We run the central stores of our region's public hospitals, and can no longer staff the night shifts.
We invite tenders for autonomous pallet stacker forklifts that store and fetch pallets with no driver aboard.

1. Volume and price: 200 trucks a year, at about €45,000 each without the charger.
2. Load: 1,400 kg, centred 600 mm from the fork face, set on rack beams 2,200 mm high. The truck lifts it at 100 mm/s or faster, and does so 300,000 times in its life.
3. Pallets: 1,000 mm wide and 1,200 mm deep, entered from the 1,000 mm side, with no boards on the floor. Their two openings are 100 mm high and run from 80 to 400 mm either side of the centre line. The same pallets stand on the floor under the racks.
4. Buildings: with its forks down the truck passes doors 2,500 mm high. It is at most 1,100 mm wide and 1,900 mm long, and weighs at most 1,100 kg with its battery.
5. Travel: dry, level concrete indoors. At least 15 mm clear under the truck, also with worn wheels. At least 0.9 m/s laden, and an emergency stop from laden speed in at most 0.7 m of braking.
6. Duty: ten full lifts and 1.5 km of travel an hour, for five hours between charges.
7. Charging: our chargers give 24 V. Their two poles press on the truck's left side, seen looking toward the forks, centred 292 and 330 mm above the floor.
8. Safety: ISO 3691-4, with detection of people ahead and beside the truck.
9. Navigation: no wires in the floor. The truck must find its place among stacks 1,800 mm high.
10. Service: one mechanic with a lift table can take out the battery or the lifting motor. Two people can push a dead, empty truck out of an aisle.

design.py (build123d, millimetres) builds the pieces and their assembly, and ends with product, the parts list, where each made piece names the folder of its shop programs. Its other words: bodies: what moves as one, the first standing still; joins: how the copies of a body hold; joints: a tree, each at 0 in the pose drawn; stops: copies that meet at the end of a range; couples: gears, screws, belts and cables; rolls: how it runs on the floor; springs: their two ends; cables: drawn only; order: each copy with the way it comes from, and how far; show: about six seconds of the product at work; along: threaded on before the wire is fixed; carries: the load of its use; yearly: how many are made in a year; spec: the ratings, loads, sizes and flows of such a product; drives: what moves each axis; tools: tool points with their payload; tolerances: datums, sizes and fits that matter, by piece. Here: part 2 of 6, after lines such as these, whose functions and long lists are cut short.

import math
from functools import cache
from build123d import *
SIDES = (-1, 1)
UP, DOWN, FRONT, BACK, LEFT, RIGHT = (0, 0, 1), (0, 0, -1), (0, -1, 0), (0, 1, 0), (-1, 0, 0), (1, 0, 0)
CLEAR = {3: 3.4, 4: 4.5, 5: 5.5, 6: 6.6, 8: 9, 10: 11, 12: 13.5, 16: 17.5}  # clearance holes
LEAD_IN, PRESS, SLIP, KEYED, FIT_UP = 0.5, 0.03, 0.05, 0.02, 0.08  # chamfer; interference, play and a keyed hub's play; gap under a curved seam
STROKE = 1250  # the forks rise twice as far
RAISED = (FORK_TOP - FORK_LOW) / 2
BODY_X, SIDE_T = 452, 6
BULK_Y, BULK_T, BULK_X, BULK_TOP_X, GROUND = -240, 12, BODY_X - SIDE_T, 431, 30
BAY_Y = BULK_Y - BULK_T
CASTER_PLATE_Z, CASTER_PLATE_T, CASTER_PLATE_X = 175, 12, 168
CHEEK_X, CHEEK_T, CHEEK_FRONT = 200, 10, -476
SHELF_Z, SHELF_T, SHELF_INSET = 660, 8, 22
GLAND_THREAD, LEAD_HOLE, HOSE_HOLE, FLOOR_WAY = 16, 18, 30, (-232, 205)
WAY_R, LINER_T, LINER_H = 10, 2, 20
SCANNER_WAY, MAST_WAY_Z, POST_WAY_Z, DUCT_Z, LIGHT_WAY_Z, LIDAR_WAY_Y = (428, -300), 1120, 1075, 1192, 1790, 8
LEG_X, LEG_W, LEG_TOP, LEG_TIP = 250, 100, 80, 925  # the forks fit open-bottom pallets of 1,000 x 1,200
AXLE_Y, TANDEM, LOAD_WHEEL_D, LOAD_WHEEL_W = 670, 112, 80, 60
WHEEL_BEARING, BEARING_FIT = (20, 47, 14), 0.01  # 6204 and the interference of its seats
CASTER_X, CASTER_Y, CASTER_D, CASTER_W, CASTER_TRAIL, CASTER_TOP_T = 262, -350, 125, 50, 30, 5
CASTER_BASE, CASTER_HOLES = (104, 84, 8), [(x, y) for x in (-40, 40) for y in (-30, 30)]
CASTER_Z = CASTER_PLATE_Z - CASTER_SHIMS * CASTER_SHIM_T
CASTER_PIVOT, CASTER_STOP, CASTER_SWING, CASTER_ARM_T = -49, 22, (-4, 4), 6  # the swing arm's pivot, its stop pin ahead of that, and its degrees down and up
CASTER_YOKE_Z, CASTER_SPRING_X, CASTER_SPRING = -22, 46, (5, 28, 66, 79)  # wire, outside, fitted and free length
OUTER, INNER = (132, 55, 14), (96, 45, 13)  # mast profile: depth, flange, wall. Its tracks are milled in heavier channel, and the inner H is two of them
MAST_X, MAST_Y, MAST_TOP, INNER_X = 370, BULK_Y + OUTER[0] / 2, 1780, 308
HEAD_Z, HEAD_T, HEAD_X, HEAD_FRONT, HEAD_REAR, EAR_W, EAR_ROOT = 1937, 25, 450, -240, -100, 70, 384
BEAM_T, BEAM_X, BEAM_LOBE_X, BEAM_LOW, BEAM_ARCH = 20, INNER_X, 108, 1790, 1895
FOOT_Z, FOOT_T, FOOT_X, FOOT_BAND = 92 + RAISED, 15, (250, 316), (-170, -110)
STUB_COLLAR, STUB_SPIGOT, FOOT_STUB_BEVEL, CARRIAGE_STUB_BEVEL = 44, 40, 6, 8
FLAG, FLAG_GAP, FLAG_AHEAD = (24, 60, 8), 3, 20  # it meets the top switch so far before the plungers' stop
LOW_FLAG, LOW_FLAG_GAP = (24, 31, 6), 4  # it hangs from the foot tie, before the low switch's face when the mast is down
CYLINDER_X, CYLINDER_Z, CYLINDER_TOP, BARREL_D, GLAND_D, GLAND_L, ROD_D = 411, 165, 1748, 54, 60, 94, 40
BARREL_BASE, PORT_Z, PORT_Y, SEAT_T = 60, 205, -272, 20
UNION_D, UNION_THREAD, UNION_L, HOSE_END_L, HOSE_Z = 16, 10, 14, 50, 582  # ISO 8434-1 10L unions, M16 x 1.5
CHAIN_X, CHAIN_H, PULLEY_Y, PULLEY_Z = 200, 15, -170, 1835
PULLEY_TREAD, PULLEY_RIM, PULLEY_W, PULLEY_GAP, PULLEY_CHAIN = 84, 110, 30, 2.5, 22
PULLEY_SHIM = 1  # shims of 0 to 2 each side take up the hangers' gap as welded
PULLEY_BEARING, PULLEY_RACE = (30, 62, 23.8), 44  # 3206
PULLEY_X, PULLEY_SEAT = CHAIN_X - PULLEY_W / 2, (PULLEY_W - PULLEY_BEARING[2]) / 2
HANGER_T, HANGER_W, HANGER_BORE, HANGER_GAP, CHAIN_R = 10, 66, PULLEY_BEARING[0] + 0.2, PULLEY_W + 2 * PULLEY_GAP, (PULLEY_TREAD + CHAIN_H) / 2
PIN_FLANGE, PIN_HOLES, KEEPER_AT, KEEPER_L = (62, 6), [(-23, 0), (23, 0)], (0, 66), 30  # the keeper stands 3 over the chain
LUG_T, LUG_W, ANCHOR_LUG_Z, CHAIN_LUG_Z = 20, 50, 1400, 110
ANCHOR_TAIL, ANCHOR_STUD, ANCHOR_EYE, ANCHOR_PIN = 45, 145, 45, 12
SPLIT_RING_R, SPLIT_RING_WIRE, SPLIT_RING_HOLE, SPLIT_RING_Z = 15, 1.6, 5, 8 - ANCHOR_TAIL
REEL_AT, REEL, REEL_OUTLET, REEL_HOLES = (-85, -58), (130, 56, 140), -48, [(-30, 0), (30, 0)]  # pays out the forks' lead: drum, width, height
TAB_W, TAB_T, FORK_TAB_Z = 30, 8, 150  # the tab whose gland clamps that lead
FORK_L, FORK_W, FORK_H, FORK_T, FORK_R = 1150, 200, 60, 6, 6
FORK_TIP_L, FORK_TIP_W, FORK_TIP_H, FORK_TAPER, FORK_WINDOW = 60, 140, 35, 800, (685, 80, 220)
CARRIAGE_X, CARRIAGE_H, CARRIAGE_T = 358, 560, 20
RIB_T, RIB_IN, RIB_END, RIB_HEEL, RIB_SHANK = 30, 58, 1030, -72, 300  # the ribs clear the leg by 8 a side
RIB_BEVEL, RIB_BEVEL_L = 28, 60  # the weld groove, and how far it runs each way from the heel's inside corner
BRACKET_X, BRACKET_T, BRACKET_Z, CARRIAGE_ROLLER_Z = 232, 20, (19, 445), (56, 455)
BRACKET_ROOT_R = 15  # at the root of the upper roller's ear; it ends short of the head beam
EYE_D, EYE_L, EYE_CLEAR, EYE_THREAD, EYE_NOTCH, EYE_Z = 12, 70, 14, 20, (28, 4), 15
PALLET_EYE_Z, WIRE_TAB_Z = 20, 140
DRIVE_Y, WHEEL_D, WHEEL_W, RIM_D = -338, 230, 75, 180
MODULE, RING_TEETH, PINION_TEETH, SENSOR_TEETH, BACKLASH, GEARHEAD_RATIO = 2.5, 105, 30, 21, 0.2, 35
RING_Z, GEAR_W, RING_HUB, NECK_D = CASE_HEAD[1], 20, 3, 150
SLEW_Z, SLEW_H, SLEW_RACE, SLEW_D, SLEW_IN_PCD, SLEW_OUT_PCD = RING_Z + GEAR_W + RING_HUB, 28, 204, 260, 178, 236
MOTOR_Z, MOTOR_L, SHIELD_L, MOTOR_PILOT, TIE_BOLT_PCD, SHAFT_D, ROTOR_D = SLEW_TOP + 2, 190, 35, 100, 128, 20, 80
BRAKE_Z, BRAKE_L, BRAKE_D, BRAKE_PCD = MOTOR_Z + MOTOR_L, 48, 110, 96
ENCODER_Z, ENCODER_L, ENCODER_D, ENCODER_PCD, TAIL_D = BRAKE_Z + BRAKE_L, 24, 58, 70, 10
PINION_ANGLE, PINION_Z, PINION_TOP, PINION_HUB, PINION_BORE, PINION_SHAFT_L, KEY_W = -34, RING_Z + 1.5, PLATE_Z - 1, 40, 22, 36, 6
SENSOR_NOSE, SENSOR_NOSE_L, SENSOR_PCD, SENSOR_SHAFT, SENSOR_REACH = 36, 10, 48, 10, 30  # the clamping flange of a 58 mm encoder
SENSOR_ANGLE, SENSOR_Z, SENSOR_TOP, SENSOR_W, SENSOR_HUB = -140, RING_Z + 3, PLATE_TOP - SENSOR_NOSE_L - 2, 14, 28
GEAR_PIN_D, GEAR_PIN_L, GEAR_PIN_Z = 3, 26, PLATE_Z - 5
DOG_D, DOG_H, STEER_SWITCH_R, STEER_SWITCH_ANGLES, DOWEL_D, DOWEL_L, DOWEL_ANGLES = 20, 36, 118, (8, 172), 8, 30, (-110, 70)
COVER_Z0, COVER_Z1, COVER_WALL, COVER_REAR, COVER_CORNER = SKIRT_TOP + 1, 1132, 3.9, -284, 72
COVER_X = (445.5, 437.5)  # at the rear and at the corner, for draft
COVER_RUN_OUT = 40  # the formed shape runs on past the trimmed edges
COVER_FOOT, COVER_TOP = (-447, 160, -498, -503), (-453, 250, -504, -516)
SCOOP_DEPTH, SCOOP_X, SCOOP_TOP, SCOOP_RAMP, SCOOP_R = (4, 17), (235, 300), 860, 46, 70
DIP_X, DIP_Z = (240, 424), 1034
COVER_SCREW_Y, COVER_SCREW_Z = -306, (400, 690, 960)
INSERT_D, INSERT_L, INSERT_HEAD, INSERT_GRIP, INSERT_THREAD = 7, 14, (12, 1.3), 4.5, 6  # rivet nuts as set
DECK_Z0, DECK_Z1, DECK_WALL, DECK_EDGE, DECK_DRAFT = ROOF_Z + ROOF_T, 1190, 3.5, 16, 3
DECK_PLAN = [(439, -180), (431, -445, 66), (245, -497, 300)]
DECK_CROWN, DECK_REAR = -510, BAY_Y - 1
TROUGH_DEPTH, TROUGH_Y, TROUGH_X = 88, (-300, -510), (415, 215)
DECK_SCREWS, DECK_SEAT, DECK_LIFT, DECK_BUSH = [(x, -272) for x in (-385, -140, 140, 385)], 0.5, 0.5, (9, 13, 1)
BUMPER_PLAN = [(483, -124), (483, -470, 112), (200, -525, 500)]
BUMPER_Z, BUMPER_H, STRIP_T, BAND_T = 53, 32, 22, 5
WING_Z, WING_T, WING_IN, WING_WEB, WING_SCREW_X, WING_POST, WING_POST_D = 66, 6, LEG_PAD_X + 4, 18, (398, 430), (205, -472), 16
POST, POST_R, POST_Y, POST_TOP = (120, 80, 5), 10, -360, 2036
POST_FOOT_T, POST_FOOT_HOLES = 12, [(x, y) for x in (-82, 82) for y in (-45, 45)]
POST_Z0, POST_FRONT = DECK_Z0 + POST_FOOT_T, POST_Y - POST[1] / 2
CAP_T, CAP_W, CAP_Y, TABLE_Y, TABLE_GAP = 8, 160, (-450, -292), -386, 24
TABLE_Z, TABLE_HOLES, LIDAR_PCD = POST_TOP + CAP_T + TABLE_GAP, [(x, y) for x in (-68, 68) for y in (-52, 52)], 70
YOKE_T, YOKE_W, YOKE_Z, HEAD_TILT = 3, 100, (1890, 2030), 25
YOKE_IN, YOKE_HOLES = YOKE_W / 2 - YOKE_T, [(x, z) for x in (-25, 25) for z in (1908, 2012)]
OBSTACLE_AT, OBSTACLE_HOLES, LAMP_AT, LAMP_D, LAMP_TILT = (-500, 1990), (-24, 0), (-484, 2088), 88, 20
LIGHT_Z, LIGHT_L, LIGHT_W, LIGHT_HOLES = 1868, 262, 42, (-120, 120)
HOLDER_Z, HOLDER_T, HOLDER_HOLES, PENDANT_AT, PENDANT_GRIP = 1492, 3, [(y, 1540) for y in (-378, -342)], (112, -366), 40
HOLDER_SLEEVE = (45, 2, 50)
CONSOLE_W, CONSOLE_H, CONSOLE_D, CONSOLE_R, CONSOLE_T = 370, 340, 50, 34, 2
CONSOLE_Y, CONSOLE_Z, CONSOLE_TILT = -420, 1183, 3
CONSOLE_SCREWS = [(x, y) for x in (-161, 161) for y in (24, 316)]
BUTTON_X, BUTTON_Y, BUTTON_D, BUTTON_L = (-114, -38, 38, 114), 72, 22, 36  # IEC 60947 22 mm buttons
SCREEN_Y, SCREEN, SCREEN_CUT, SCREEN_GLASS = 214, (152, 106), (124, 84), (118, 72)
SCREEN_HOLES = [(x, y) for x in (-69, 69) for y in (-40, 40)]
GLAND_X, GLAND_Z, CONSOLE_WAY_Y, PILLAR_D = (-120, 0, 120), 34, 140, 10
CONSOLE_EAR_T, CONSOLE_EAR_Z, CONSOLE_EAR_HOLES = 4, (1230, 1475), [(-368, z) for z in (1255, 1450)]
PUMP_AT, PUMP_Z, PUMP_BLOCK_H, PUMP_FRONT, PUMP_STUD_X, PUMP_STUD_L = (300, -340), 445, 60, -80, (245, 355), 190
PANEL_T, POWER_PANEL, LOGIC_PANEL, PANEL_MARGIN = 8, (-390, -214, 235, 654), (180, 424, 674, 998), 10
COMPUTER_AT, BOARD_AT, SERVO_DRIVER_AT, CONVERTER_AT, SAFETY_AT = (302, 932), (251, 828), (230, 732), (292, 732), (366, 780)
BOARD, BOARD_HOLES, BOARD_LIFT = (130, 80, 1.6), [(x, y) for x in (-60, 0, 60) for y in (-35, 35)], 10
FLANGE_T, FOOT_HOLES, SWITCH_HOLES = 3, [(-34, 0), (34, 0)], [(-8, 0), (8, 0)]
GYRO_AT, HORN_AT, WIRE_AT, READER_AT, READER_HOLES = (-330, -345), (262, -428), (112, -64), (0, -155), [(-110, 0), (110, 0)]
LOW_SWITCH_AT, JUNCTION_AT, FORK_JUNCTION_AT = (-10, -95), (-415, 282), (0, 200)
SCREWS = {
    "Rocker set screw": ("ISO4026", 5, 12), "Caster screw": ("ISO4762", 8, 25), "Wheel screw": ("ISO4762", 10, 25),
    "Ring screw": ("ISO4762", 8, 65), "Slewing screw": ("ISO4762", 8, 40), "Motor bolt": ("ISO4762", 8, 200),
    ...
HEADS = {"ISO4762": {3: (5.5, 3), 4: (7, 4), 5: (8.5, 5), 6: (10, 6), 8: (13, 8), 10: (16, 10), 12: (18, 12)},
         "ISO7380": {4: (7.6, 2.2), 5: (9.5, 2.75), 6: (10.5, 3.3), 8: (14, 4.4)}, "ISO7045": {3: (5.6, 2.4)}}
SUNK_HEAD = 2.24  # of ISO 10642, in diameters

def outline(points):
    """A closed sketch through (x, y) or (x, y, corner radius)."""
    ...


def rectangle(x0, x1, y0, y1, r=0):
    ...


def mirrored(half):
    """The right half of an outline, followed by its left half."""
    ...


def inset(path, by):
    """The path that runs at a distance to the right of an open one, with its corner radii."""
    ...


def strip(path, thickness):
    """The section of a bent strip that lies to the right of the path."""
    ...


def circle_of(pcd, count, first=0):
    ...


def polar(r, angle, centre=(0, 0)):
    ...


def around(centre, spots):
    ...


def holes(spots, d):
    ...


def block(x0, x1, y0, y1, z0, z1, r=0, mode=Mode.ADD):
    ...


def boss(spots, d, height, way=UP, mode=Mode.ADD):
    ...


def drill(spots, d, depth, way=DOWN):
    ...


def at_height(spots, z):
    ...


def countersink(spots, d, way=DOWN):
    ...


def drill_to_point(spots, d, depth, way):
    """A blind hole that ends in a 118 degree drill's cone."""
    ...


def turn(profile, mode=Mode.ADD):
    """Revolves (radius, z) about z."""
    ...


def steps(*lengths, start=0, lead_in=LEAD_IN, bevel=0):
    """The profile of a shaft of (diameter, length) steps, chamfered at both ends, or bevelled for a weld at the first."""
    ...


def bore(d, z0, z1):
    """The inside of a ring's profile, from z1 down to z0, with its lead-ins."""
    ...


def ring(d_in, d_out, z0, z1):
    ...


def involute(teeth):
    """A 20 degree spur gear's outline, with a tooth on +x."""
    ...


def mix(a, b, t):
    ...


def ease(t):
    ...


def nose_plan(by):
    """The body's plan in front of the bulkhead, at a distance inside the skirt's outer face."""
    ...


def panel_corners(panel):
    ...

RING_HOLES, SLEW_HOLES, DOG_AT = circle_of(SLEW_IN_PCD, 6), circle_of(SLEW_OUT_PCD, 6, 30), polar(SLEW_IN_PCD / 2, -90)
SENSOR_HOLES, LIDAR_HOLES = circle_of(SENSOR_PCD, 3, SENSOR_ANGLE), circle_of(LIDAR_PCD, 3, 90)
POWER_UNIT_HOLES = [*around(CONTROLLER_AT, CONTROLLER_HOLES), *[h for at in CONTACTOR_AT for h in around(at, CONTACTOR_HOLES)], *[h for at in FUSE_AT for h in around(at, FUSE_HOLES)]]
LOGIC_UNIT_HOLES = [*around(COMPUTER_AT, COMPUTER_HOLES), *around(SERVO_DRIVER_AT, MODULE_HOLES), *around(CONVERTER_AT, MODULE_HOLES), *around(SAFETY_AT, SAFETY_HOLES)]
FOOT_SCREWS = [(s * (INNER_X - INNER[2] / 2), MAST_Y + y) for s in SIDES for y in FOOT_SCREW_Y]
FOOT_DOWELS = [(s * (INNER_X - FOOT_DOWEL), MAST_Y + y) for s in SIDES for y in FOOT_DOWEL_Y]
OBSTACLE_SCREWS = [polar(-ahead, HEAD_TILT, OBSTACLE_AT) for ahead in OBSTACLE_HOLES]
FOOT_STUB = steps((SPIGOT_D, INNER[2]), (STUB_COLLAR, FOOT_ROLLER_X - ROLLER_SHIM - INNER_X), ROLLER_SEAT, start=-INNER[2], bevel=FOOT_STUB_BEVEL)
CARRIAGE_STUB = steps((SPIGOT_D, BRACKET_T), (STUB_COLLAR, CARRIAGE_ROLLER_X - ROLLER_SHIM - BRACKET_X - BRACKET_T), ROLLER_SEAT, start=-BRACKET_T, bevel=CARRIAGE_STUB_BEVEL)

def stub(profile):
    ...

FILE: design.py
@cache
def make_head_beam():
    """Its arches clear the pulleys, and the carriage's brackets at full lift."""
    with BuildPart() as part:
        with BuildSketch():
            add(outline(mirrored([(BEAM_X, HEAD_Z), (BEAM_X, BEAM_ARCH), (BEAM_LOBE_X, BEAM_ARCH, 50), (BEAM_LOBE_X, BEAM_LOW, 20)])))
        extrude(amount=BEAM_T)
    return part.part


@cache
def make_foot_tie():
    """Dowels, whose holes are reamed through it into the welded mast, take the uprights' twist; screws hold it on, and it comes off to let the carriage out."""
    front, rear, (near, far), (inside, end) = MAST_Y - INNER[0] / 2, MAST_Y + INNER[0] / 2, FOOT_BAND, FOOT_X
    with BuildPart() as part:
        with BuildSketch():
            add(outline(mirrored([(inside, near, 10), (inside, front - 2, 6), (end, front - 2, 4), (end, rear + 2, 4), (INNER_X - 3, rear + 2), (INNER_X - 3, far, 10)])))
            holes(FOOT_SCREWS, CLEAR[6])
            holes(FOOT_DOWELS, DOWEL_D)
        extrude(amount=FOOT_T)
    return part.part


@cache
def make_foot_stub():
    return stub(FOOT_STUB)


@cache
def make_top_flag():
    with BuildPart() as part:
        with BuildSketch():
            RectangleRounded(*FLAG[:2], 3)
        extrude(amount=FLAG[2])
    return part.part


@cache
def make_low_flag():
    """About the top of the foot tie's rear edge."""
    reach, drop, thickness = LOW_FLAG
    with BuildPart() as part:
        with BuildSketch():
            add(outline([(0, 0), (0, -drop, 3), (reach, -drop, 3), (reach, 0, 3)]))
        extrude(amount=thickness)
    return part.part


@cache
def make_pulley_hanger():
    """About the pulley's pin, whose flange is screwed to it. A pair is welded on a mandrel, with a gauge block between; the pin has the play that this leaves."""
    with BuildPart() as part:
        with BuildSketch():
            add(outline(mirrored([(HANGER_W / 2, HEAD_Z - PULLEY_Z), (HANGER_W / 2, -HANGER_W / 2, 24)])))
            holes([(0, 0)], HANGER_BORE)
            holes(PIN_HOLES, 6)
            holes([KEEPER_AT], CLEAR[6])
        extrude(amount=HANGER_T)
    return part.part


PULLEY_PIN = steps(PIN_FLANGE, (PULLEY_BEARING[0] - 0.02, HANGER_GAP + 2 * HANGER_T), start=-PIN_FLANGE[1], lead_in=1)
SPACER_D, SPACER_BORE, SPACER_L = 38, PULLEY_BEARING[0] + 0.2, PULLEY_GAP + PULLEY_SEAT - PULLEY_SHIM - 0.1
PULLEY_BORE = [*bore(PULLEY_BEARING[1] - 0.02, 0, PULLEY_W)[:2], (PULLEY_BEARING[1] / 2 - 0.01, PULLEY_SEAT), (PULLEY_BEARING[1] / 2 - 3.5, PULLEY_SEAT),
               *bore(PULLEY_BEARING[1] - 7, 0, PULLEY_W)[2:]]
PULLEY_FLANKS = ((PULLEY_W - PULLEY_CHAIN) / 2, (PULLEY_W + PULLEY_CHAIN) / 2)


@cache
def make_pulley():
    with BuildPart() as part:
        turn([(PULLEY_RIM / 2, 0), (PULLEY_RIM / 2, PULLEY_W), *PULLEY_BORE])
        turn(ring(PULLEY_TREAD, PULLEY_RIM, *PULLEY_FLANKS), Mode.SUBTRACT)
    return part.part


@cache
def make_pulley_pin():
    with BuildPart() as part:
        turn(PULLEY_PIN)
        drill(at_height(PIN_HOLES, 0), CLEAR[6], PIN_FLANGE[1])
    return part.part


@cache
def make_pulley_spacer():
    with BuildPart() as part:
        turn(ring(SPACER_BORE, SPACER_D, 0, SPACER_L))
    return part.part


# ---------------------------------------------------------------- carriage

@cache
def make_carriage_plate():
    """It backs each fork's whole section, and is notched for the ribs,"""
    inner, outer, lead = LEG_X - RIB_IN - RIB_T, LEG_X + RIB_IN + RIB_T, EYE_Z - FORK_TIP_H
    with BuildPart() as part:
        with BuildSketch():
            add(outline(mirrored([(CARRIAGE_X, -FORK_H), (CARRIAGE_X, CARRIAGE_H, 30)])))
            for s in SIDES:
                add(rectangle(s * inner, s * outer, -FORK_H, -FORK_T), mode=Mode.SUBTRACT)
                add(rectangle(s * (LEG_X - FORK_W / 2 + FORK_T), s * LEG_X, lead - 12, lead + 8, 2), mode=Mode.SUBTRACT)
                add(rectangle(s * 50, s * 150, 170, CARRIAGE_H - 90, 25), mode=Mode.SUBTRACT)
            holes([(0, PALLET_EYE_Z)], EYE_D)
        extrude(amount=CARRIAGE_T)
        drill(at_height(around(FORK_JUNCTION_AT, FOOT_HOLES), CARRIAGE_T), 4, 13)
    return part.part


@cache
def make_fork():
    length = FORK_L - FORK_TIP_L
    with BuildPart() as part:
        with BuildSketch(Plane.XZ):
            add(strip(mirrored([(-FORK_W / 2, -FORK_H), (-FORK_W / 2, 0, FORK_R + FORK_T)]), FORK_T))
        extrude(amount=-length)
        with BuildSketch(Plane.YZ):
            add(outline([(FORK_TAPER, -FORK_H), (length, -FORK_H), (length, -FORK_TIP_H)]))
        extrude(amount=FORK_W, both=True, mode=Mode.SUBTRACT)
        with BuildSketch():
            with Locations((0, FORK_WINDOW[0])):
                RectangleRounded(*FORK_WINDOW[1:], 10)
        extrude(amount=-FORK_T, mode=Mode.SUBTRACT)
    return part.part


@cache
def make_fork_tip():
    """The photo eye's lens lies flush in a shallow notch, whose horns take the knocks."""
    width, deep = EYE_NOTCH
    with BuildPart() as part:
        with BuildSketch():
            add(outline(mirrored([(FORK_W / 2, 0), (FORK_TIP_W / 2, FORK_TIP_L, 25), (width / 2 + 2 * deep, FORK_TIP_L), (width / 2, FORK_TIP_L - deep)])))
        extrude(amount=FORK_TIP_H)
        drill([(0, 0, EYE_Z)], EYE_D, FORK_TIP_L, BACK)
        drill_to_point([(0, 0, EYE_Z)], EYE_CLEAR, FORK_TIP_L - deep - EYE_THREAD, BACK)
    return part.part


def heel_groove():
    """The square in a rib's inside corner, from whose sides its weld bevel rises."""
    return rectangle(-CARRIAGE_T, RIB_BEVEL_L - CARRIAGE_T, -FORK_T, RIB_BEVEL_L - FORK_T)


@cache
def make_fork_rib():
    """Stiffens the fork from below, and rises behind the carriage plate. Its heel is bevelled toward the fork's middle, from where the torch comes."""
    with BuildPart() as part:
        with BuildSketch():
            add(outline([(RIB_END, -FORK_T), (-CARRIAGE_T, -FORK_T), (-CARRIAGE_T, RIB_SHANK), (-CARRIAGE_T - 15, RIB_SHANK), (RIB_HEEL, 60, 100),
                         (RIB_HEEL, -FORK_H, 25), (FORK_TAPER, -FORK_H), (RIB_END, -FORK_TIP_H)]))
        extrude(amount=RIB_T)
        with BuildSketch(Plane.XY.offset(RIB_T - RIB_BEVEL)):
            add(heel_groove())
        extrude(amount=RIB_BEVEL, taper=-45, mode=Mode.SUBTRACT)
    return part.part


@cache
def make_mirrored_fork_rib():
    with BuildPart() as part:
        mirror(make_fork_rib(), about=Plane.XY.offset(RIB_T / 2))
    return part.part


@cache
def make_roller_bracket():
    """Its upper ear rises in front of the head beam."""
    (low, high), ear = BRACKET_Z, 32
    front, top = MAST_Y - ear, CARRIAGE_ROLLER_Z[1] + ear
    with BuildPart() as part:
        with BuildSketch():
            add(outline([(-CARRIAGE_T, low), (-CARRIAGE_T, high), (MAST_Y + ear, high, BRACKET_ROOT_R), (MAST_Y + ear, top, 25), (front, top, 25), (front, high - 80, 25),
                         (MAST_Y + 50, high - 130, 40), (MAST_Y + 50, low + 140, 40), (front, low + 90, 25), (front, low, 25)]))
            holes([(MAST_Y, z) for z in CARRIAGE_ROLLER_Z], STUB_SPIGOT)
        extrude(amount=BRACKET_T)
    return part.part


@cache
def make_carriage_stub():
    return stub(CARRIAGE_STUB)


@cache
def make_chain_lug():
    """Its root lies against the carriage plate, between a fork's inner rib and the roller bracket."""
    root, rib, bracket, half = -CARRIAGE_T - PULLEY_Y - CHAIN_R, LEG_X - RIB_IN - CHAIN_X, BRACKET_X - CHAIN_X, LUG_W / 2
    heel = RIB_HEEL - PULLEY_Y - CHAIN_R - 4
    with BuildPart() as part:
        with BuildSketch():
            add(outline([(rib, root), (rib, heel, 8), (-half, heel, 8), (-half, -half, 20), (bracket, -half), (bracket, root)]))
            holes([(0, 0)], CLEAR[16])
        extrude(amount=LUG_T)
    return part.part


@cache
def make_fork_lead_tab():
    """Its gland's thread lies at the origin, its root toward +y."""
    with BuildPart() as part:
        with BuildSketch():
            add(outline(mirrored([(TAB_W / 2, -CARRIAGE_T - REEL_AT[1]), (TAB_W / 2, -TAB_W / 2, 10)])))
            holes([(0, 0)], GLAND_THREAD)
        extrude(amount=TAB_T)
    return part.part


@cache
def make_wire_tab():
    """Holds the end of the height encoder's wire."""
    with BuildPart() as part:
        with BuildSketch():
            add(outline(mirrored([(12, -CARRIAGE_T - WIRE_AT[1]), (12, -12, 10)])))
            holes([(0, 0)], CLEAR[4])
        extrude(amount=4)
    return part.part


# ---------------------------------------------------------------- steering gears

def tip_diameter(teeth):
    return MODULE * (teeth + 2)


RING_HUB_D, PINION_L, SENSOR_L, SENSOR_BORE_L = SLEW_RACE - 4, PINION_TOP - PINION_Z, SENSOR_TOP - SENSOR_Z, 22
KEYWAY_TO = PINION_BORE / 2 + 2.8  # DIN 6885, 6 x 6 key
DOG_THREAD, DOG_RELIEF = (8, 13), (6.2, 3)
STEER_DOG = steps(DOG_THREAD, (DOG_D, DOG_H), start=-DOG_THREAD[1], lead_in=0.8)


@cache
def make_steering_ring():
    with BuildPart() as part:
        extrude(involute(RING_TEETH), GEAR_W, dir=UP)
        boss([(0, 0, GEAR_W)], RING_HUB_D, RING_HUB)
        turn([(0, 0), (0, GEAR_W + RING_HUB), *bore(NECK_D, 0, GEAR_W + RING_HUB)], Mode.SUBTRACT)
        drill(at_height(RING_HOLES, 0), CLEAR[8], GEAR_W + RING_HUB, UP)
    return part.part


@cache
def make_steering_pinion():
    with BuildPart() as part:
        extrude(involute(PINION_TEETH), GEAR_W, dir=UP)
        boss([(0, 0, GEAR_W)], PINION_HUB, PINION_L - GEAR_W)
        turn([(0, 0), (0, PINION_L), *bore(PINION_BORE, 0, PINION_L)], Mode.SUBTRACT)
        block(0, KEYWAY_TO, -KEY_W / 2, KEY_W / 2, 0, PINION_L, mode=Mode.SUBTRACT)
    return part.part


@cache
def make_sensor_gear():
    """A spring pin through hub and shaft drives it and holds it up."""
    with BuildPart() as part:
        extrude(involute(SENSOR_TEETH), SENSOR_W, dir=UP)
        boss([(0, 0, SENSOR_W)], SENSOR_HUB, SENSOR_L - SENSOR_W)
        drill([(0, 0, SENSOR_L)], SENSOR_SHAFT, SENSOR_BORE_L)
        countersink([(0, 0, SENSOR_L)], SENSOR_SHAFT + 2 * LEAD_IN)
        drill([(SENSOR_HUB / 2, 0, GEAR_PIN_Z - SENSOR_Z)], GEAR_PIN_D, SENSOR_HUB, LEFT)
    return part.part


@cache
def make_steer_dog():
    """Turns with the drive unit, and trips a switch just past each end of the steering range."""
    with BuildPart() as part:
        turn(STEER_DOG)
        turn(ring(DOG_RELIEF[0], DOG_THREAD[0], -DOG_RELIEF[1], 0), Mode.SUBTRACT)
        drill([(DOG_D / 2, 0, DOG_H - 8)], CLEAR[4], DOG_D, LEFT)  # for a tommy bar
    return part.part


# ---------------------------------------------------------------- cover and deck

def cover_flank(z, count=34):
    """The right flank's outline at that height, from behind the rear edge to the crease, and the crown's y."""
    t = (z - COVER_Z0) / (COVER_Z1 - COVER_Z0)
    corner_y, crease_x, crease_y, crown = (mix(a, b, t) for a, b in zip(COVER_FOOT, COVER_TOP))
    corner, crease = Vector(COVER_X[1], corner_y), Vector(crease_x, crease_y)
    side, shoulder = (corner - Vector(COVER_X[0], COVER_REAR)).normalized(), (crease - corner).normalized()
    bend = math.acos(side.dot(shoulder))
    reach = COVER_CORNER * math.tan(bend / 2)
    start = corner - side * reach
    centre, wing = start + Vector(side.Y, -side.X) * COVER_CORNER, COVER_REAR + 15 - start.Y
    length = wing + COVER_CORNER * bend + (crease - corner).length - reach
    points = []
    for k in range(count + 1):
        run = length * k / count - wing
        turned = min(max(run / COVER_CORNER, 0), bend)
        way = Vector(side.X * math.cos(turned) + side.Y * math.sin(turned), side.Y * math.cos(turned) - side.X * math.sin(turned))
        inward = Vector(way.Y, -way.X)
        p = centre - inward * COVER_CORNER + way * (run - turned * COVER_CORNER)
        across, below = p.X - mix(*SCOOP_X, t), SCOOP_TOP + (p.X - 350) / 5 - z
        within = SCOOP_R - math.hypot(max(SCOOP_R - across, 0), max(SCOOP_R - below, 0))
        points.append(p + inward * (mix(*SCOOP_DEPTH, t) * ease(within / SCOOP_RAMP + 0.5) * ease(turned / bend)))
    return points, crown


@cache
def cover_body(wall, past, count=36):
    """The cover's outside, or with a wall its inside, lying on its back: x across, y up, z toward the front."""
    sections = []
    for k in range(count + 1):
        z = mix(COVER_Z0 - past, COVER_Z1 + past, k / count)
        (points, crown), above = cover_flank(z), cover_flank(z + 1)[0]
        flank = []
        for i, p in enumerate(points):
            way = (points[min(i + 1, len(points) - 1)] - points[max(i - 1, 0)]).normalized()
            inward = Vector(way.Y, -way.X)
            p += inward * (wall * math.hypot(1, (above[i] - p).dot(inward)))
            flank.append(Vector(p.X, z, -p.Y))
        other, knots = [Vector(-p.X, p.Y, p.Z) for p in flank[::-1]], list(range(len(flank)))
        sections.append(Wire([Edge.make_spline(flank, parameters=knots), Edge.make_three_point_arc(flank[-1], (0, z, -crown - wall), other[0]),
                              Edge.make_spline(other, parameters=knots), Edge.make_line(other[-1], flank[0])]))
    return Solid.make_loft(sections)


COVER_DIP = mirrored([(DIP_X[0], DIP_Z, 12), (DIP_X[1], COVER_Z1)])


@cache
def make_cover():
    with BuildPart() as part:
        with BuildSketch(Plane.XY.offset(-COVER_REAR)):
            add(outline([*COVER_DIP[:2], (BODY_X, COVER_Z1), (BODY_X, COVER_Z0), (-BODY_X, COVER_Z0), (-BODY_X, COVER_Z1), *COVER_DIP[2:]]))
        extrude(amount=COVER_REAR - COVER_TOP[3] + 10)
        add(cover_body(0, COVER_RUN_OUT - 2), mode=Mode.INTERSECT)
        add(cover_body(COVER_WALL, COVER_RUN_OUT), mode=Mode.SUBTRACT)
        for s in SIDES:
            drill([(s * BODY_X, z, -COVER_SCREW_Y) for z in COVER_SCREW_Z], INSERT_D, 20, (-s, 0, 0))
    return part.part


def deck_height(x, y):
    forward = max((y - TROUGH_Y[0]) / (TROUGH_Y[1] - TROUGH_Y[0]), 0)
    return DECK_Z1 - TROUGH_DEPTH * 2 * ease(forward / 2) * ease((abs(x) - TROUGH_X[0]) / (TROUGH_X[1] - TROUGH_X[0]))


@cache
def deck_body(wall):
    """The deck's outside, or with a wall its inside; it runs on past the rim and the rear edge."""
    slope = lambda x, y: math.hypot(1, deck_height(x + 0.5, y) - deck_height(x - 0.5, y), deck_height(x, y + 0.5) - deck_height(x, y - 0.5))
    plan, low, high = mirrored([*DECK_PLAN, (0, DECK_CROWN, 1500)]), DECK_Z0 - 30, DECK_Z1 + 10
    rows = []
    for y in range(-535, -150, 20):
        top = [Vector(x, y, deck_height(x, y) - wall * slope(x, y)) for x in range(-450, 451, 25)]
        corners = [top[-1], Vector(top[-1].X, y, low - 10), Vector(top[0].X, y, low - 10), top[0]]
        rows.append(Wire([Edge.make_spline(top, parameters=list(range(len(top)))), *[Edge.make_line(a, b) for a, b in zip(corners, corners[1:])]]))
    with BuildPart() as part:
        loft([Pos(0, 0, z) * outline(inset(plan, wall + (z - DECK_Z0) * math.tan(math.radians(DECK_DRAFT)))) for z in (low, high)], ruled=True)
        add(Solid.make_loft(rows), mode=Mode.INTERSECT)
        crown = part.faces().sort_by(Axis.Z)[-1]
        fillet([edge for edge in crown.edges() if edge.center().Y < DECK_PLAN[0][1] - 10], DECK_EDGE - wall)
    return part.part


DECK_NOTCH, DECK_HOLE, DECK_SEAT_D = (POST[0] / 2 + 2, POST_FRONT - 2, POST_R + 2), DECK_BUSH[0] + 0.5, DECK_BUSH[1] + 1


@cache
def make_deck():
    with BuildPart() as part:
        block(-BODY_X, BODY_X, DECK_CROWN - 10, DECK_REAR, DECK_Z0 + DECK_LIFT, DECK_Z1 + 10)
        add(deck_body(0), mode=Mode.INTERSECT)
        add(deck_body(DECK_WALL), mode=Mode.SUBTRACT)
        block(-DECK_NOTCH[0], DECK_NOTCH[0], DECK_NOTCH[1], BULK_Y + 20, DECK_Z0, DECK_Z1 + 10, DECK_NOTCH[2], Mode.SUBTRACT)
        drill(at_height(DECK_SCREWS, DECK_Z1 + 1), DECK_HOLE, 10)
        drill(at_height(DECK_SCREWS, DECK_Z1 + 1), DECK_SEAT_D, 1 + DECK_SEAT)
    return part.part


# ---------------------------------------------------------------- bumper

BAND_PATH = inset(mirrored(BUMPER_PLAN), STRIP_T)
WING_POST_L = CASTER_PLATE_Z - WING_Z - WING_T
WING_SCREWS = [*[(x, BULK_Y - BULK_T / 2) for x in WING_SCREW_X], WING_POST]
BUMPER_POST = steps((WING_POST_D, WING_POST_L))


@cache
def make_bumper_band():
    with BuildPart() as part:
        extrude(strip(BAND_PATH, BAND_T), BUMPER_H, dir=UP)
    return part.part


@cache
def make_bumper_wing():
    """Its web runs on behind the band to the middle, where it meets its fellow."""
    (x, y), web = (WING_POST[0] - 22, WING_POST[1] + 16), BAND_PATH[2][1] + BAND_T + WING_WEB
    with BuildPart() as part:
        with BuildSketch():
            add(outline(inset(BAND_PATH, BAND_T + FIT_UP)))
            add(outline([(WING_IN, 0), (WING_IN, y, 95), (x, y, 10), (x, web, 10), (0, web), (0, -600), (600, -600), (600, 0)]), mode=Mode.INTERSECT)
            holes(WING_SCREWS, CLEAR[6])
        extrude(amount=WING_T)
    return part.part


@cache
def make_bumper_post():
    with BuildPart() as part:
        turn(BUMPER_POST)
        drill([(0, 0, 0)], 6, 18, UP)
    return part.part


# ---------------------------------------------------------------- post and console

CONSOLE_WAY_Z, YOKE_WAY_Z, WAY_D = CONSOLE_Z + CONSOLE_WAY_Y, OBSTACLE_AT[1] - 5, 28


@cache
def make_post():
    half = POST[0] / 2
    with BuildPart() as part:
        with BuildSketch():
            RectangleRounded(*POST[:2], POST_R)
            RectangleRounded(POST[0] - 2 * POST[2], POST[1] - 2 * POST[2], POST_R - POST[2], mode=Mode.SUBTRACT)
        extrude(amount=POST_TOP - POST_Z0)
        drill([(0, -POST[1] / 2, z - POST_Z0) for z in (CONSOLE_WAY_Z, YOKE_WAY_Z)], WAY_D, POST[2], BACK)
        drill([(0, POST[1] / 2, POST_WAY_Z - POST_Z0)], WAY_D, POST[2], FRONT)
        drill([(x, -POST[1] / 2, z - POST_Z0) for x, z in YOKE_HOLES], 5, POST[2], BACK)
        drill([(half, y - POST_Y, z - POST_Z0) for y, z in HOLDER_HOLES], 5, POST[2], LEFT)
        for s in SIDES:
            drill([(s * half, y - POST_Y, z - POST_Z0) for y, z in CONSOLE_EAR_HOLES], 5, POST[2], (-s, 0, 0))
            drill([(s * half, 0, LIGHT_Z + z - POST_Z0) for z in LIGHT_HOLES], 4, POST[2], (-s, 0, 0))
            drill([(s * half, 0, LIGHT_WAY_Z - POST_Z0)], CLEAR[8], POST[2], (-s, 0, 0))
    return part.part


@cache
def make_post_foot():
    with BuildPart() as part:
        with BuildSketch():
            RectangleRounded(2 * POST_FOOT_HOLES[-1][0] + 36, 2 * POST_FOOT_HOLES[-1][1] + 36, 12)
            holes(POST_FOOT_HOLES, CLEAR[10])
        extrude(amount=POST_FOOT_T)
    return part.part

@cache
def make_post_cap():
    with BuildPart() as part:
        with BuildSketch():
            add(rectangle(-CAP_W / 2, CAP_W / 2, CAP_Y[0] - TABLE_Y, CAP_Y[1] - TABLE_Y, 6))
            holes(TABLE_HOLES, 6)
            holes([(0, LIDAR_WAY_Y)], LEAD_HOLE)
        extrude(amount=CAP_T)
    return part.part


@cache
def make_lidar_table():
    with BuildPart() as part:
        with BuildSketch():
            RectangleRounded(CAP_W, 2 * (TABLE_Y - CAP_Y[0]), 6)
            holes(TABLE_HOLES, CLEAR[6])
            holes(LIDAR_HOLES, CLEAR[5])
            holes([(0, LIDAR_WAY_Y)], LEAD_HOLE)
        extrude(amount=CAP_T)
    return part.part


@cache
def make_yoke_back():
    with BuildPart() as part:
        with BuildSketch():
            add(rectangle(-YOKE_IN, YOKE_IN, *YOKE_Z))
            holes(YOKE_HOLES, CLEAR[5])
            holes([(0, YOKE_WAY_Z)], WAY_D + 7)
        extrude(amount=YOKE_T)
    return part.part


@cache
def make_yoke_cheek():
    """Two of them carry the obstacle scanner and the spot lamp."""
    (low, high), front = YOKE_Z, OBSTACLE_AT[0] - 12
    with BuildPart() as part:
        with BuildSketch():
            add(outline([(POST_FRONT, low), (POST_FRONT, high), (CAP_Y[0] - 4, high, 4), (LAMP_AT[0] + 18, LAMP_AT[1] + 16, 12), (front, LAMP_AT[1] + 16, 14),
                         (front, OBSTACLE_AT[1] - 12, 14), (POST_FRONT - 45, low, 10)]))
            holes([*OBSTACLE_SCREWS, LAMP_AT], CLEAR[5])
        extrude(amount=YOKE_T)
    return part.part


@cache
def make_pendant_holder():
    wall, (x, y) = POST[0] / 2, PENDANT_AT
    with BuildPart() as part:
        with BuildSketch(Plane.XZ.offset(-y)):
            add(strip([(x + 32, HOLDER_Z), (wall, HOLDER_Z, 2 * HOLDER_T + 1), (wall, HOLDER_HOLES[0][1] + 12)], HOLDER_T))
        extrude(amount=33, both=True)
        drill([(x, y, HOLDER_Z)], PENDANT_GRIP + 1, HOLDER_T, UP)
        drill([(wall, *spot) for spot in HOLDER_HOLES], CLEAR[5], HOLDER_T, RIGHT)
    return part.part


@cache
def make_holder_sleeve():
    """Under the holder; it keeps the pendant's grip upright."""
    d, wall, length = HOLDER_SLEEVE
    with BuildPart() as part:
        turn(ring(d - 2 * wall, d, 0, length))
    return part.part


def console_outline():
    return rectangle(-CONSOLE_W / 2, CONSOLE_W / 2, 0, CONSOLE_H, CONSOLE_R)


CONSOLE_PILLAR = steps((PILLAR_D, CONSOLE_D - CONSOLE_T))


@cache
def make_console_back():
    with BuildPart() as part:
        with BuildSketch():
            add(console_outline())
            holes([(0, CONSOLE_WAY_Y)], WAY_D)
        extrude(amount=CONSOLE_T)
    return part.part


@cache
def make_console_wall():
    with BuildPart() as part:
        with BuildSketch():
            add(strip(mirrored([(0.1, CONSOLE_H), (CONSOLE_W / 2, CONSOLE_H, CONSOLE_R), (CONSOLE_W / 2, 0, CONSOLE_R)]), CONSOLE_T))
        extrude(amount=CONSOLE_D - CONSOLE_T)
        drill([(x, 0, GLAND_Z - CONSOLE_T) for x in GLAND_X], GLAND_THREAD + 0.4, CONSOLE_T, BACK)
    return part.part


@cache
def make_console_face():
    with BuildPart() as part:
        with BuildSketch():
            add(console_outline())
            holes(CONSOLE_SCREWS, CLEAR[4])
            holes([(x, BUTTON_Y) for x in BUTTON_X], BUTTON_D + 0.4)
            holes(around((0, SCREEN_Y), SCREEN_HOLES), CLEAR[3])
            with Locations((0, SCREEN_Y)):
                RectangleRounded(*SCREEN_CUT, 2, mode=Mode.SUBTRACT)
        extrude(amount=CONSOLE_T)
    return part.part


@cache
def make_console_pillar():
    with BuildPart() as part:
        turn(CONSOLE_PILLAR)
        drill([(0, 0, CONSOLE_D - CONSOLE_T)], 4, 13)
    return part.part


@cache
def make_console_ear():
    back = lambda z: CONSOLE_Y + (z - CONSOLE_Z) * math.tan(math.radians(CONSOLE_TILT))
    (low, high), rear = CONSOLE_EAR_Z, CONSOLE_EAR_HOLES[0][0] + 16
    with BuildPart() as part:
        with BuildSketch():
            add(outline([(back(low), low), (rear, low, 10), (rear, high, 10), (back(high), high)]))
            holes(CONSOLE_EAR_HOLES, CLEAR[5])
        extrude(amount=CONSOLE_EAR_T)
    return part.part


# ---------------------------------------------------------------- panels and board

@cache
def make_power_panel():
    with BuildPart() as part:
        with BuildSketch():
            add(rectangle(*POWER_PANEL, 5))
            holes(panel_corners(POWER_PANEL), CLEAR[6])
            holes(POWER_UNIT_HOLES, 4)
        extrude(amount=PANEL_T)
    return part.part


@cache
def make_logic_panel():
    with BuildPart() as part:
        with BuildSketch():
            add(rectangle(*LOGIC_PANEL, 5))
            holes(panel_corners(LOGIC_PANEL), CLEAR[6])
            holes(LOGIC_UNIT_HOLES, 4)
            holes(around(BOARD_AT, BOARD_HOLES), 3)
        extrude(amount=PANEL_T)
    return part.part


@cache
def make_interface_board():
    with BuildPart() as part:
        with BuildSketch():
            RectangleRounded(*BOARD[:2], 2)
            holes(BOARD_HOLES, 3.2)
        extrude(amount=BOARD[2])
    return part.part


# ---------------------------------------------------------------- bought: standard parts

@cache
def make_screw(name):
    standard, d, length = SCREWS[name]
    with BuildPart() as part:
        turn([(0, -length), (d * 0.4, -length), (d / 2, d * 0.1 - length), (d / 2, 0), (0, 0)])
        top = 0
        if standard in HEADS:
            head, top = HEADS[standard][d]
            crown = [(head / 2, 0.9 * top), (0.45 * head, top)] if standard == "ISO4762" else [(head / 2, 0.15 * top), (0.45 * head, 0.4 * top), (0.22 * head, top)]
            turn([(0, 0), (head / 2, 0), *crown, (0, top)])
        if standard == "ISO10642":
            turn([(0, 0), (SUNK_HEAD * d / 2, 0), (0, -SUNK_HEAD * d / 2)])
        with BuildSketch(Plane.XY.offset(top)):
            RegularPolygon(d * (0.4 if standard == "ISO4762" else 0.25), 6, major_radius=False)
        extrude(amount=-0.4 * d, mode=Mode.SUBTRACT)
    return part.part


def hexagon(across, z0, z1):
    extrude(Pos(0, 0, z0) * outline(circle_of(across / math.cos(math.pi / 6), 6)), z1 - z0, dir=UP)


@cache
def make_nut(d, across, height):
    with BuildPart() as part:
        hexagon(across, 0, height)
        drill([(0, 0, height)], d, height)
    return part.part


@cache
def make_chain_keeper():
    """A hexagon spacer, screwed to the inner hanger alone."""
    with BuildPart() as part:
        hexagon(10, 0, KEEPER_L)
        drill([(0, 0, 0)], 6, KEEPER_L, UP)
    return part.part


@cache
def make_rivet_nut():
    """As set: its head lies under z = 0, and its legs are spread behind the wall."""
    head, head_t = INSERT_HEAD
    with BuildPart() as part:
        turn(ring(5, INSERT_D, -INSERT_L, 0))
        turn(ring(5, head, -head_t, 0))
        turn(ring(5, head, INSERT_THREAD - INSERT_L, -head_t - INSERT_GRIP))
        drill([(0, 0, 0)], CLEAR[5], INSERT_L - INSERT_THREAD)
    return part.part


@cache
def make_way_liner(way):
    """A strip stuck round the edge of a way through the shelf."""
    x0, x1, y0, y1 = way
    with BuildPart() as part:
        with BuildSketch():
            add(rectangle(*way, WAY_R))
            add(rectangle(x0 + LINER_T, x1 - LINER_T, y0 + LINER_T, y1 - LINER_T, WAY_R - LINER_T), mode=Mode.SUBTRACT)
            add(nose_plan(SHELF_INSET), mode=Mode.INTERSECT)
        extrude(amount=LINER_H / 2, both=True)
    return part.part


@cache
def make_pump_stud():
    with BuildPart() as part:
        turn(steps((10, PUMP_STUD_L), start=-PUMP_STUD_L))
    return part.part


@cache
def make_split_ring():
    with BuildPart() as part:
        Torus(SPLIT_RING_R, SPLIT_RING_WIRE / 2)
    return part.part


@cache
def make_sleeve(d_in, d_out, z0, z1):
    with BuildPart() as part:
        turn(ring(d_in, d_out, z0, z1))
    return part.part


@cache
def make_bush(d_in, d_out, flange, flange_t, length):
    """Its flange lies on z = 0, its shank points to -z."""
    with BuildPart() as part:
        turn(ring(d_in, d_out, -length, 0))
        turn(ring(d_in, flange, 0, flange_t))
    return part.part


def grommet(hole, wall):
    return make_bush(hole - 4, hole + 0.3, hole + 6, 2, wall)


@cache
def make_race(d, race, width, outer, past=0, edge=1):
    """One ring of a sealed rolling bearing, out from its bore d or in from its outside d; the outer may reach past the inner."""
    r, gap = race / 2, 0.03
    with BuildPart() as part:
        if outer:
            turn([(r + gap, 0), (d / 2, 0, edge), (d / 2, width + past, edge), (r + gap, width + past), (r + gap, 0.75 * width + gap), (r + 2 + gap, 0.75 * width + gap),
                  (r + 2 + gap, 0.25 * width - gap), (r + gap, 0.25 * width - gap)])
        else:
            turn([(r, 0), (r, 0.25 * width), (r + 2, 0.25 * width), (r + 2, 0.75 * width), (r, 0.75 * width), (r, width), *bore(d, 0, width)])
    return part.part


@cache
def make_dowel():
    with BuildPart() as part:
        turn(steps((DOWEL_D, DOWEL_L), lead_in=0.8))
    return part.part


@cache
def make_board_spacer():
    with BuildPart() as part:
        hexagon(5.5, 0, BOARD_LIFT)
        boss([(0, 0, 0)], 3, 6, DOWN)
        drill([(0, 0, BOARD_LIFT)], 3, 7)
    return part.part


@cache
def make_gland():
    with BuildPart() as part:
        turn([(4, -8), (8, -8), (8, 0), (7.6, 0), (7.6, 5.5), (10.6, 5.5), (10.6, 20), (7.6, 25), (4, 25)])
        hexagon(19, 0, 3.5)
        drill([(0, 0, 0)], 8, 4, UP)
    return part.part


@cache
def make_gland_plug():
    """Shuts a spare gland, whose seal grips it."""
    with BuildPart() as part:
        turn(steps((8.2, 16), (11, 2), start=9))
    return part.part


# ---------------------------------------------------------------- bought: wheels and lift

WHEEL_Z = WHEEL_D / 2


def tyre(d, width, edge):
    return [(d / 2, -width / 2, edge), (d / 2, width / 2, edge)]


@cache
def make_load_wheel():
    seat, half, deep = (WHEEL_BEARING[1] - BEARING_FIT) / 2, LOAD_WHEEL_W / 2, WHEEL_BEARING[2]
    with BuildPart() as part:
        turn([(seat, -half), *tyre(LOAD_WHEEL_D, LOAD_WHEEL_W, 4), (seat, half), (seat, half - deep), (seat - 3, half - deep), (seat - 3, deep - half), (seat, deep - half)])
    return part.part


@cache
def make_caster_top():
    with BuildPart() as part:
        with BuildSketch():
            RectangleRounded(*CASTER_BASE)
        extrude(amount=-CASTER_TOP_T)
        turn([(0, 0), (30, 0), (30, -12), (10, -12), (10, -22), (16, -22), (16, -27), (0, -27)])
        drill(at_height(CASTER_HOLES, 0), CLEAR[8], CASTER_TOP_T)
    return part.part


CASTER_AXLE, CASTER_INSIDE, CASTER_SEAT = CASTER_D / 2 - CASTER_Z, CASTER_W / 2 + 0.5, CASTER_YOKE_Z - CASTER_SPRING[2]
CASTER_SPRINGS, SPRING_BORE = [(s * CASTER_SPRING_X, 0) for s in SIDES], CASTER_SPRING[1] - 2 * CASTER_SPRING[0]


@cache
def make_caster_fork():
    """The swivelling yoke over the springs, and the post in front of the wheel with the arm's pivot and stop pin."""
    reach, front, outside = CASTER_SPRING_X + CASTER_SPRING[1] / 2, CASTER_PIVOT - CASTER_STOP - 9, CASTER_INSIDE + CASTER_ARM_T
    with BuildPart() as part:
        with BuildSketch(Plane.XY.offset(CASTER_YOKE_Z)):
            add(outline(mirrored([(CASTER_W / 2, front), (CASTER_W / 2, -22, 6), (reach, -16, 10), (reach, 16, 10), (CASTER_W / 2, 22), (20, 32, 10)])))
        extrude(amount=6)
        boss([(0, 0, CASTER_YOKE_Z + 6)], 60, 3.95)
        drill([(0, 0, -12)], 20.1, 10)
        drill([(0, 0, CASTER_YOKE_Z)], 34, SLIP, UP)
        boss(at_height(CASTER_SPRINGS, CASTER_YOKE_Z), SPRING_BORE - 1, 8, DOWN)
        block(-CASTER_W / 2, CASTER_W / 2, front, CASTER_PIVOT + 11, CASTER_AXLE - 12, CASTER_YOKE_Z)
        block(6 - CASTER_W / 2, CASTER_W / 2 - 6, front + 6, CASTER_PIVOT + 11, CASTER_AXLE + 12, CASTER_YOKE_Z, mode=Mode.SUBTRACT)
        boss([(-outside, CASTER_PIVOT, CASTER_AXLE)], 14, 2 * outside, RIGHT)
        boss([(-outside, CASTER_PIVOT - CASTER_STOP, CASTER_AXLE)], 8, 2 * outside, RIGHT)
    return part.part


@cache
def make_caster_arm():
    """Two links on the wheel's axle, each with a spring's seat, and a slot whose ends stop it."""
    pivot, outside = (CASTER_PIVOT, CASTER_AXLE), CASTER_INSIDE + CASTER_ARM_T
    ends = [Vector(*polar(CASTER_STOP, 180 - angle, pivot)) for angle in CASTER_SWING]
    with BuildPart() as part:
        with BuildSketch(Plane.YZ.offset(CASTER_INSIDE)):
            add(rectangle(CASTER_PIVOT - CASTER_STOP - 12, CASTER_TRAIL + 16, CASTER_AXLE - 14, CASTER_SEAT, 12))
            holes([pivot], 14 + SLIP)
            with Locations((ends[0] + ends[1]) / 2):
                SlotCenterToCenter((ends[1] - ends[0]).length, 8.02, 90 - sum(CASTER_SWING) / 2, mode=Mode.SUBTRACT)
        extrude(amount=CASTER_ARM_T)
        block(outside - 2, CASTER_SPRING_X + CASTER_SPRING[1] / 2, -16, 16, CASTER_SEAT - 8, CASTER_SEAT, 2)
        boss([(CASTER_SPRING_X, 0, CASTER_SEAT)], SPRING_BORE - 1, 8)
        mirror(about=Plane.YZ)
        boss([(-outside, CASTER_TRAIL, CASTER_AXLE)], 15, 2 * outside, RIGHT)
    return part.part


@cache
def make_caster_wheel():
    with BuildPart() as part:
        turn([(7.55, -CASTER_W / 2), *tyre(CASTER_D, CASTER_W, 6), (7.55, CASTER_W / 2)])
    return part.part


ROD_FOOT = BARREL_BASE + RAISED  # above the cylinder's base
BARREL_L, BARREL_BORE = CYLINDER_TOP - CYLINDER_Z, 44


@cache
def make_cylinder_barrel():
    """Its port's tube passes through the bulkhead, so that the union lies in the open bay; the gland holds guide ring, rod seal and wiper."""
    neck = BARREL_L - GLAND_L
    with BuildPart() as part:
        turn([(0, 0), (BARREL_D / 2, 0), (BARREL_D / 2, neck), (GLAND_D / 2, neck + 3), (GLAND_D / 2, BARREL_L, 2), (ROD_D / 2 + SLIP, BARREL_L),
              (ROD_D / 2 + SLIP, neck), (BARREL_BORE / 2, neck), (BARREL_BORE / 2, BARREL_BASE), (0, BARREL_BASE)])
        boss([(0, 0, PORT_Z - CYLINDER_Z)], 24, BARREL_D / 2 + 12, FRONT)  # holds the burst valve
        boss([(0, 0, PORT_Z - CYLINDER_Z)], UNION_D, MAST_Y - PORT_Y, FRONT)
        drill([(0, 0, PORT_Z - CYLINDER_Z)], 8, MAST_Y - PORT_Y, FRONT)
        drill([(0, 0, BARREL_BASE)], 8, BARREL_BASE - PORT_Z + CYLINDER_Z + 4)
        drill([(0, 0, 0)], 12, 30, UP)
    return part.part


@cache
def make_cylinder_rod():
    """A plunger, whose stop ring meets the gland at full stroke."""
    length, ring_top = HEAD_Z - CYLINDER_Z - ROD_FOOT, BARREL_L - GLAND_L - STROKE - BARREL_BASE
    with BuildPart() as part:
        turn(steps((ROD_D, ring_top - 20), (BARREL_BORE - 0.2, 20), (ROD_D, length - ring_top), lead_in=1))
        drill([(0, 0, length)], 12, 30)
    return part.part


@cache
def make_chain_anchor():
    """Its origin lies on the underside of its lug."""
    top = ANCHOR_STUD - ANCHOR_TAIL
    with BuildPart() as part:
        turn(steps((16, ANCHOR_STUD), start=-ANCHOR_TAIL, lead_in=1.5))
        block(-14, 14, -10, 10, top - 2, top + ANCHOR_EYE, 4)
        for x in (-7.5, -2.5, 2.5, 7.5):  # the slots for the chain's leaves
            block(x - 1.3, x + 1.3, -10, 10, top + ANCHOR_EYE - 2 * ANCHOR_PIN, top + ANCHOR_EYE, mode=Mode.SUBTRACT)
        boss([(-18, 0, top + ANCHOR_EYE - ANCHOR_PIN)], 6, 36, RIGHT)
        drill([(-10, 0, SPLIT_RING_Z)], SPLIT_RING_HOLE, 20, RIGHT)
    return part.part


def union_nut():
    """The swivel nut of a hose's end, on a port whose tip lies at the origin."""
    hexagon(19, -UNION_THREAD, 6)
    drill([(0, 0, 0)], UNION_D, UNION_THREAD)


@cache
def make_hose_end():
    with BuildPart() as part:
        union_nut()
        turn(steps((11, 8), (18, HOSE_END_L - 14), start=6))
    return part.part


@cache
def make_hose_elbow():
    """Rises from the upper port, and turns toward -x through the cheek's window."""
    rise, bend = HOSE_Z - PUMP_Z - PUMP_BLOCK_H - UNION_L, 20
    with BuildPart() as part:
        union_nut()
        with BuildLine(Plane.XZ) as way:
            FilletPolyline((0, 5), (0, rise), (-bend - 8, rise), radius=bend)
        with BuildSketch(Plane.XY.offset(5)):
            Circle(5)
        sweep(path=way.line)
        boss([(-bend - 6, 0, rise)], 18, ELBOW_REACH - bend - 6, LEFT)
    return part.part


@cache
def make_valve_block():
    """Check and relief valves; a plain tee feeds both ports, so that the plungers share one pressure. The gear pump hangs under it."""
    with BuildPart() as part:
        block(CHEEK_X + CHEEK_T + 5 - PUMP_AT[0], 100, PUMP_FRONT, BAY_Y - PUMP_AT[1], 0, PUMP_BLOCK_H, 4)
        block(-40, 40, -32, 32, -85, 0, 14)
        boss([(0, 0, -85)], 18, 110, DOWN)
        boss([(*PUMP_PORTS[0], PUMP_BLOCK_H)], UNION_D, UNION_L)
        boss([(*PUMP_PORTS[1], 0)], UNION_D, UNION_L, DOWN)
        drill([(x - PUMP_AT[0], PUMP_FRONT, PUMP_BLOCK_H / 2) for x in PUMP_STUD_X], CLEAR[10], BAY_Y - PUMP_AT[1] - PUMP_FRONT, BACK)
        drill(at_height(PUMP_MOTOR_HOLES, PUMP_BLOCK_H), 6, 15)
        drill(at_height(TANK_HOLES, 0), 5, 13, UP)
        drill(at_height(VALVES_AT, PUMP_BLOCK_H), VALVE_THREAD, VALVE_THREAD + 3)
        drill([(*PRESSURE_AT, PUMP_BLOCK_H)], PRESSURE_THREAD, PRESSURE_THREAD + 3)
    return part.part


PUMP_PORTS, ELBOW_REACH, PUMP_MOTOR, PUMP_POSTS = [(-72, -62), (89, -64)], 62, (114, 150), (117, 99)
VALVES_AT, PRESSURE_AT, PRESSURE_THREAD, VALVE_H = [(78, -40), (78, 40)], (78, 0), 14, 74  # the lowering valve, and the holding valve in series with it
PUMP_MOTOR_HOLES, PUMP_FLANGE_T, VALVE_THREAD = [(x, y) for x in (-48, 48) for y in (-48, 48)], 6, 20
TANK_HOLES, TANK_W, TANK_Y, TANK_H, TANK_T = [(x, y) for x in (-77, 77) for y in (-40, 50)], 140, (-105, 84), 205, 4


@cache
def make_oil_tank():
    """Holds 4 L round the pump, of which the plungers take 3.1; its filler stands in front of the valve block."""
    half, (front, rear) = TANK_W / 2, TANK_Y
    with BuildPart() as part:
        block(-half, half, front, rear, -TANK_H, 0, 20)
        boss(at_height(TANK_HOLES, 0), 16, TANK_T, DOWN)
        boss([(-30, front + 12, 0)], 22, 20)
        block(TANK_T - half, half - TANK_T, front + TANK_T, rear - TANK_T, TANK_T - TANK_H, -TANK_T, 16, Mode.SUBTRACT)
        block(-44, 44, -36, 36, -TANK_T, 0, 14, Mode.SUBTRACT)
        drill(at_height(TANK_HOLES, 0), CLEAR[5], TANK_T)
    return part.part


@cache
def make_pump_motor():
    d, length = PUMP_MOTOR
    with BuildPart() as part:
        turn([(0, 0), (d / 2, 0), (d / 2, length, 10), (0, length)])
        block(-d / 2 - 1, d / 2 + 1, -d / 2 - 1, d / 2 + 1, 0, PUMP_FLANGE_T, 10)
        drill(at_height(PUMP_MOTOR_HOLES, 0), CLEAR[6], PUMP_FLANGE_T, UP)
        for z in PUMP_POSTS:
            block(-7, 7, -d / 2 - 16, 2 - d / 2, z - 7, z + 7)
    return part.part


@cache
def make_cartridge_valve():
    with BuildPart() as part:
        boss([(0, 0, 0)], VALVE_THREAD, VALVE_THREAD, DOWN)
        hexagon(24, 0, 10)
        turn([(0, 10), (18, 10), (18, 62, 3), (7, 62), (7, VALVE_H), (0, VALVE_H)])
    return part.part


@cache
def make_pressure_sensor():
    with BuildPart() as part:
        boss([(0, 0, 0)], PRESSURE_THREAD, PRESSURE_THREAD, DOWN)
        hexagon(19, 0, 10)
        turn(steps((18, 44), (PLUG_D, VALVE_H - 54), start=10))
    return part.part


# ---------------------------------------------------------------- bought: drive unit

CROWN_X, CROWN_R, CROWN_HUB, HELICAL_Z = (82.5, 94), 64, 55, (244, 260)
OUTPUT_BEARING, OUTPUT_BEARING_X, SEAL = (75, 20), (52, 96), (62, 7)  # two 32009 tapered roller bearings, one each side of the crown wheel
SHAFT_END, INPUT_D, INPUT_COLLAR = MOTOR_Z - 40, 32, (42, 10)
BRAKE_PLUG, ENCODER_PLUGS = (43, 0, BRAKE_L + 8), [(17, y, ENCODER_L + 8) for y in (-8, 8)]  # on the side away from the controller, so that steering slackens their leads


def collar_seat(z):
    drill([(0, 0, z - SLIP)], *(size + 2 * SLIP for size in INPUT_COLLAR), UP)
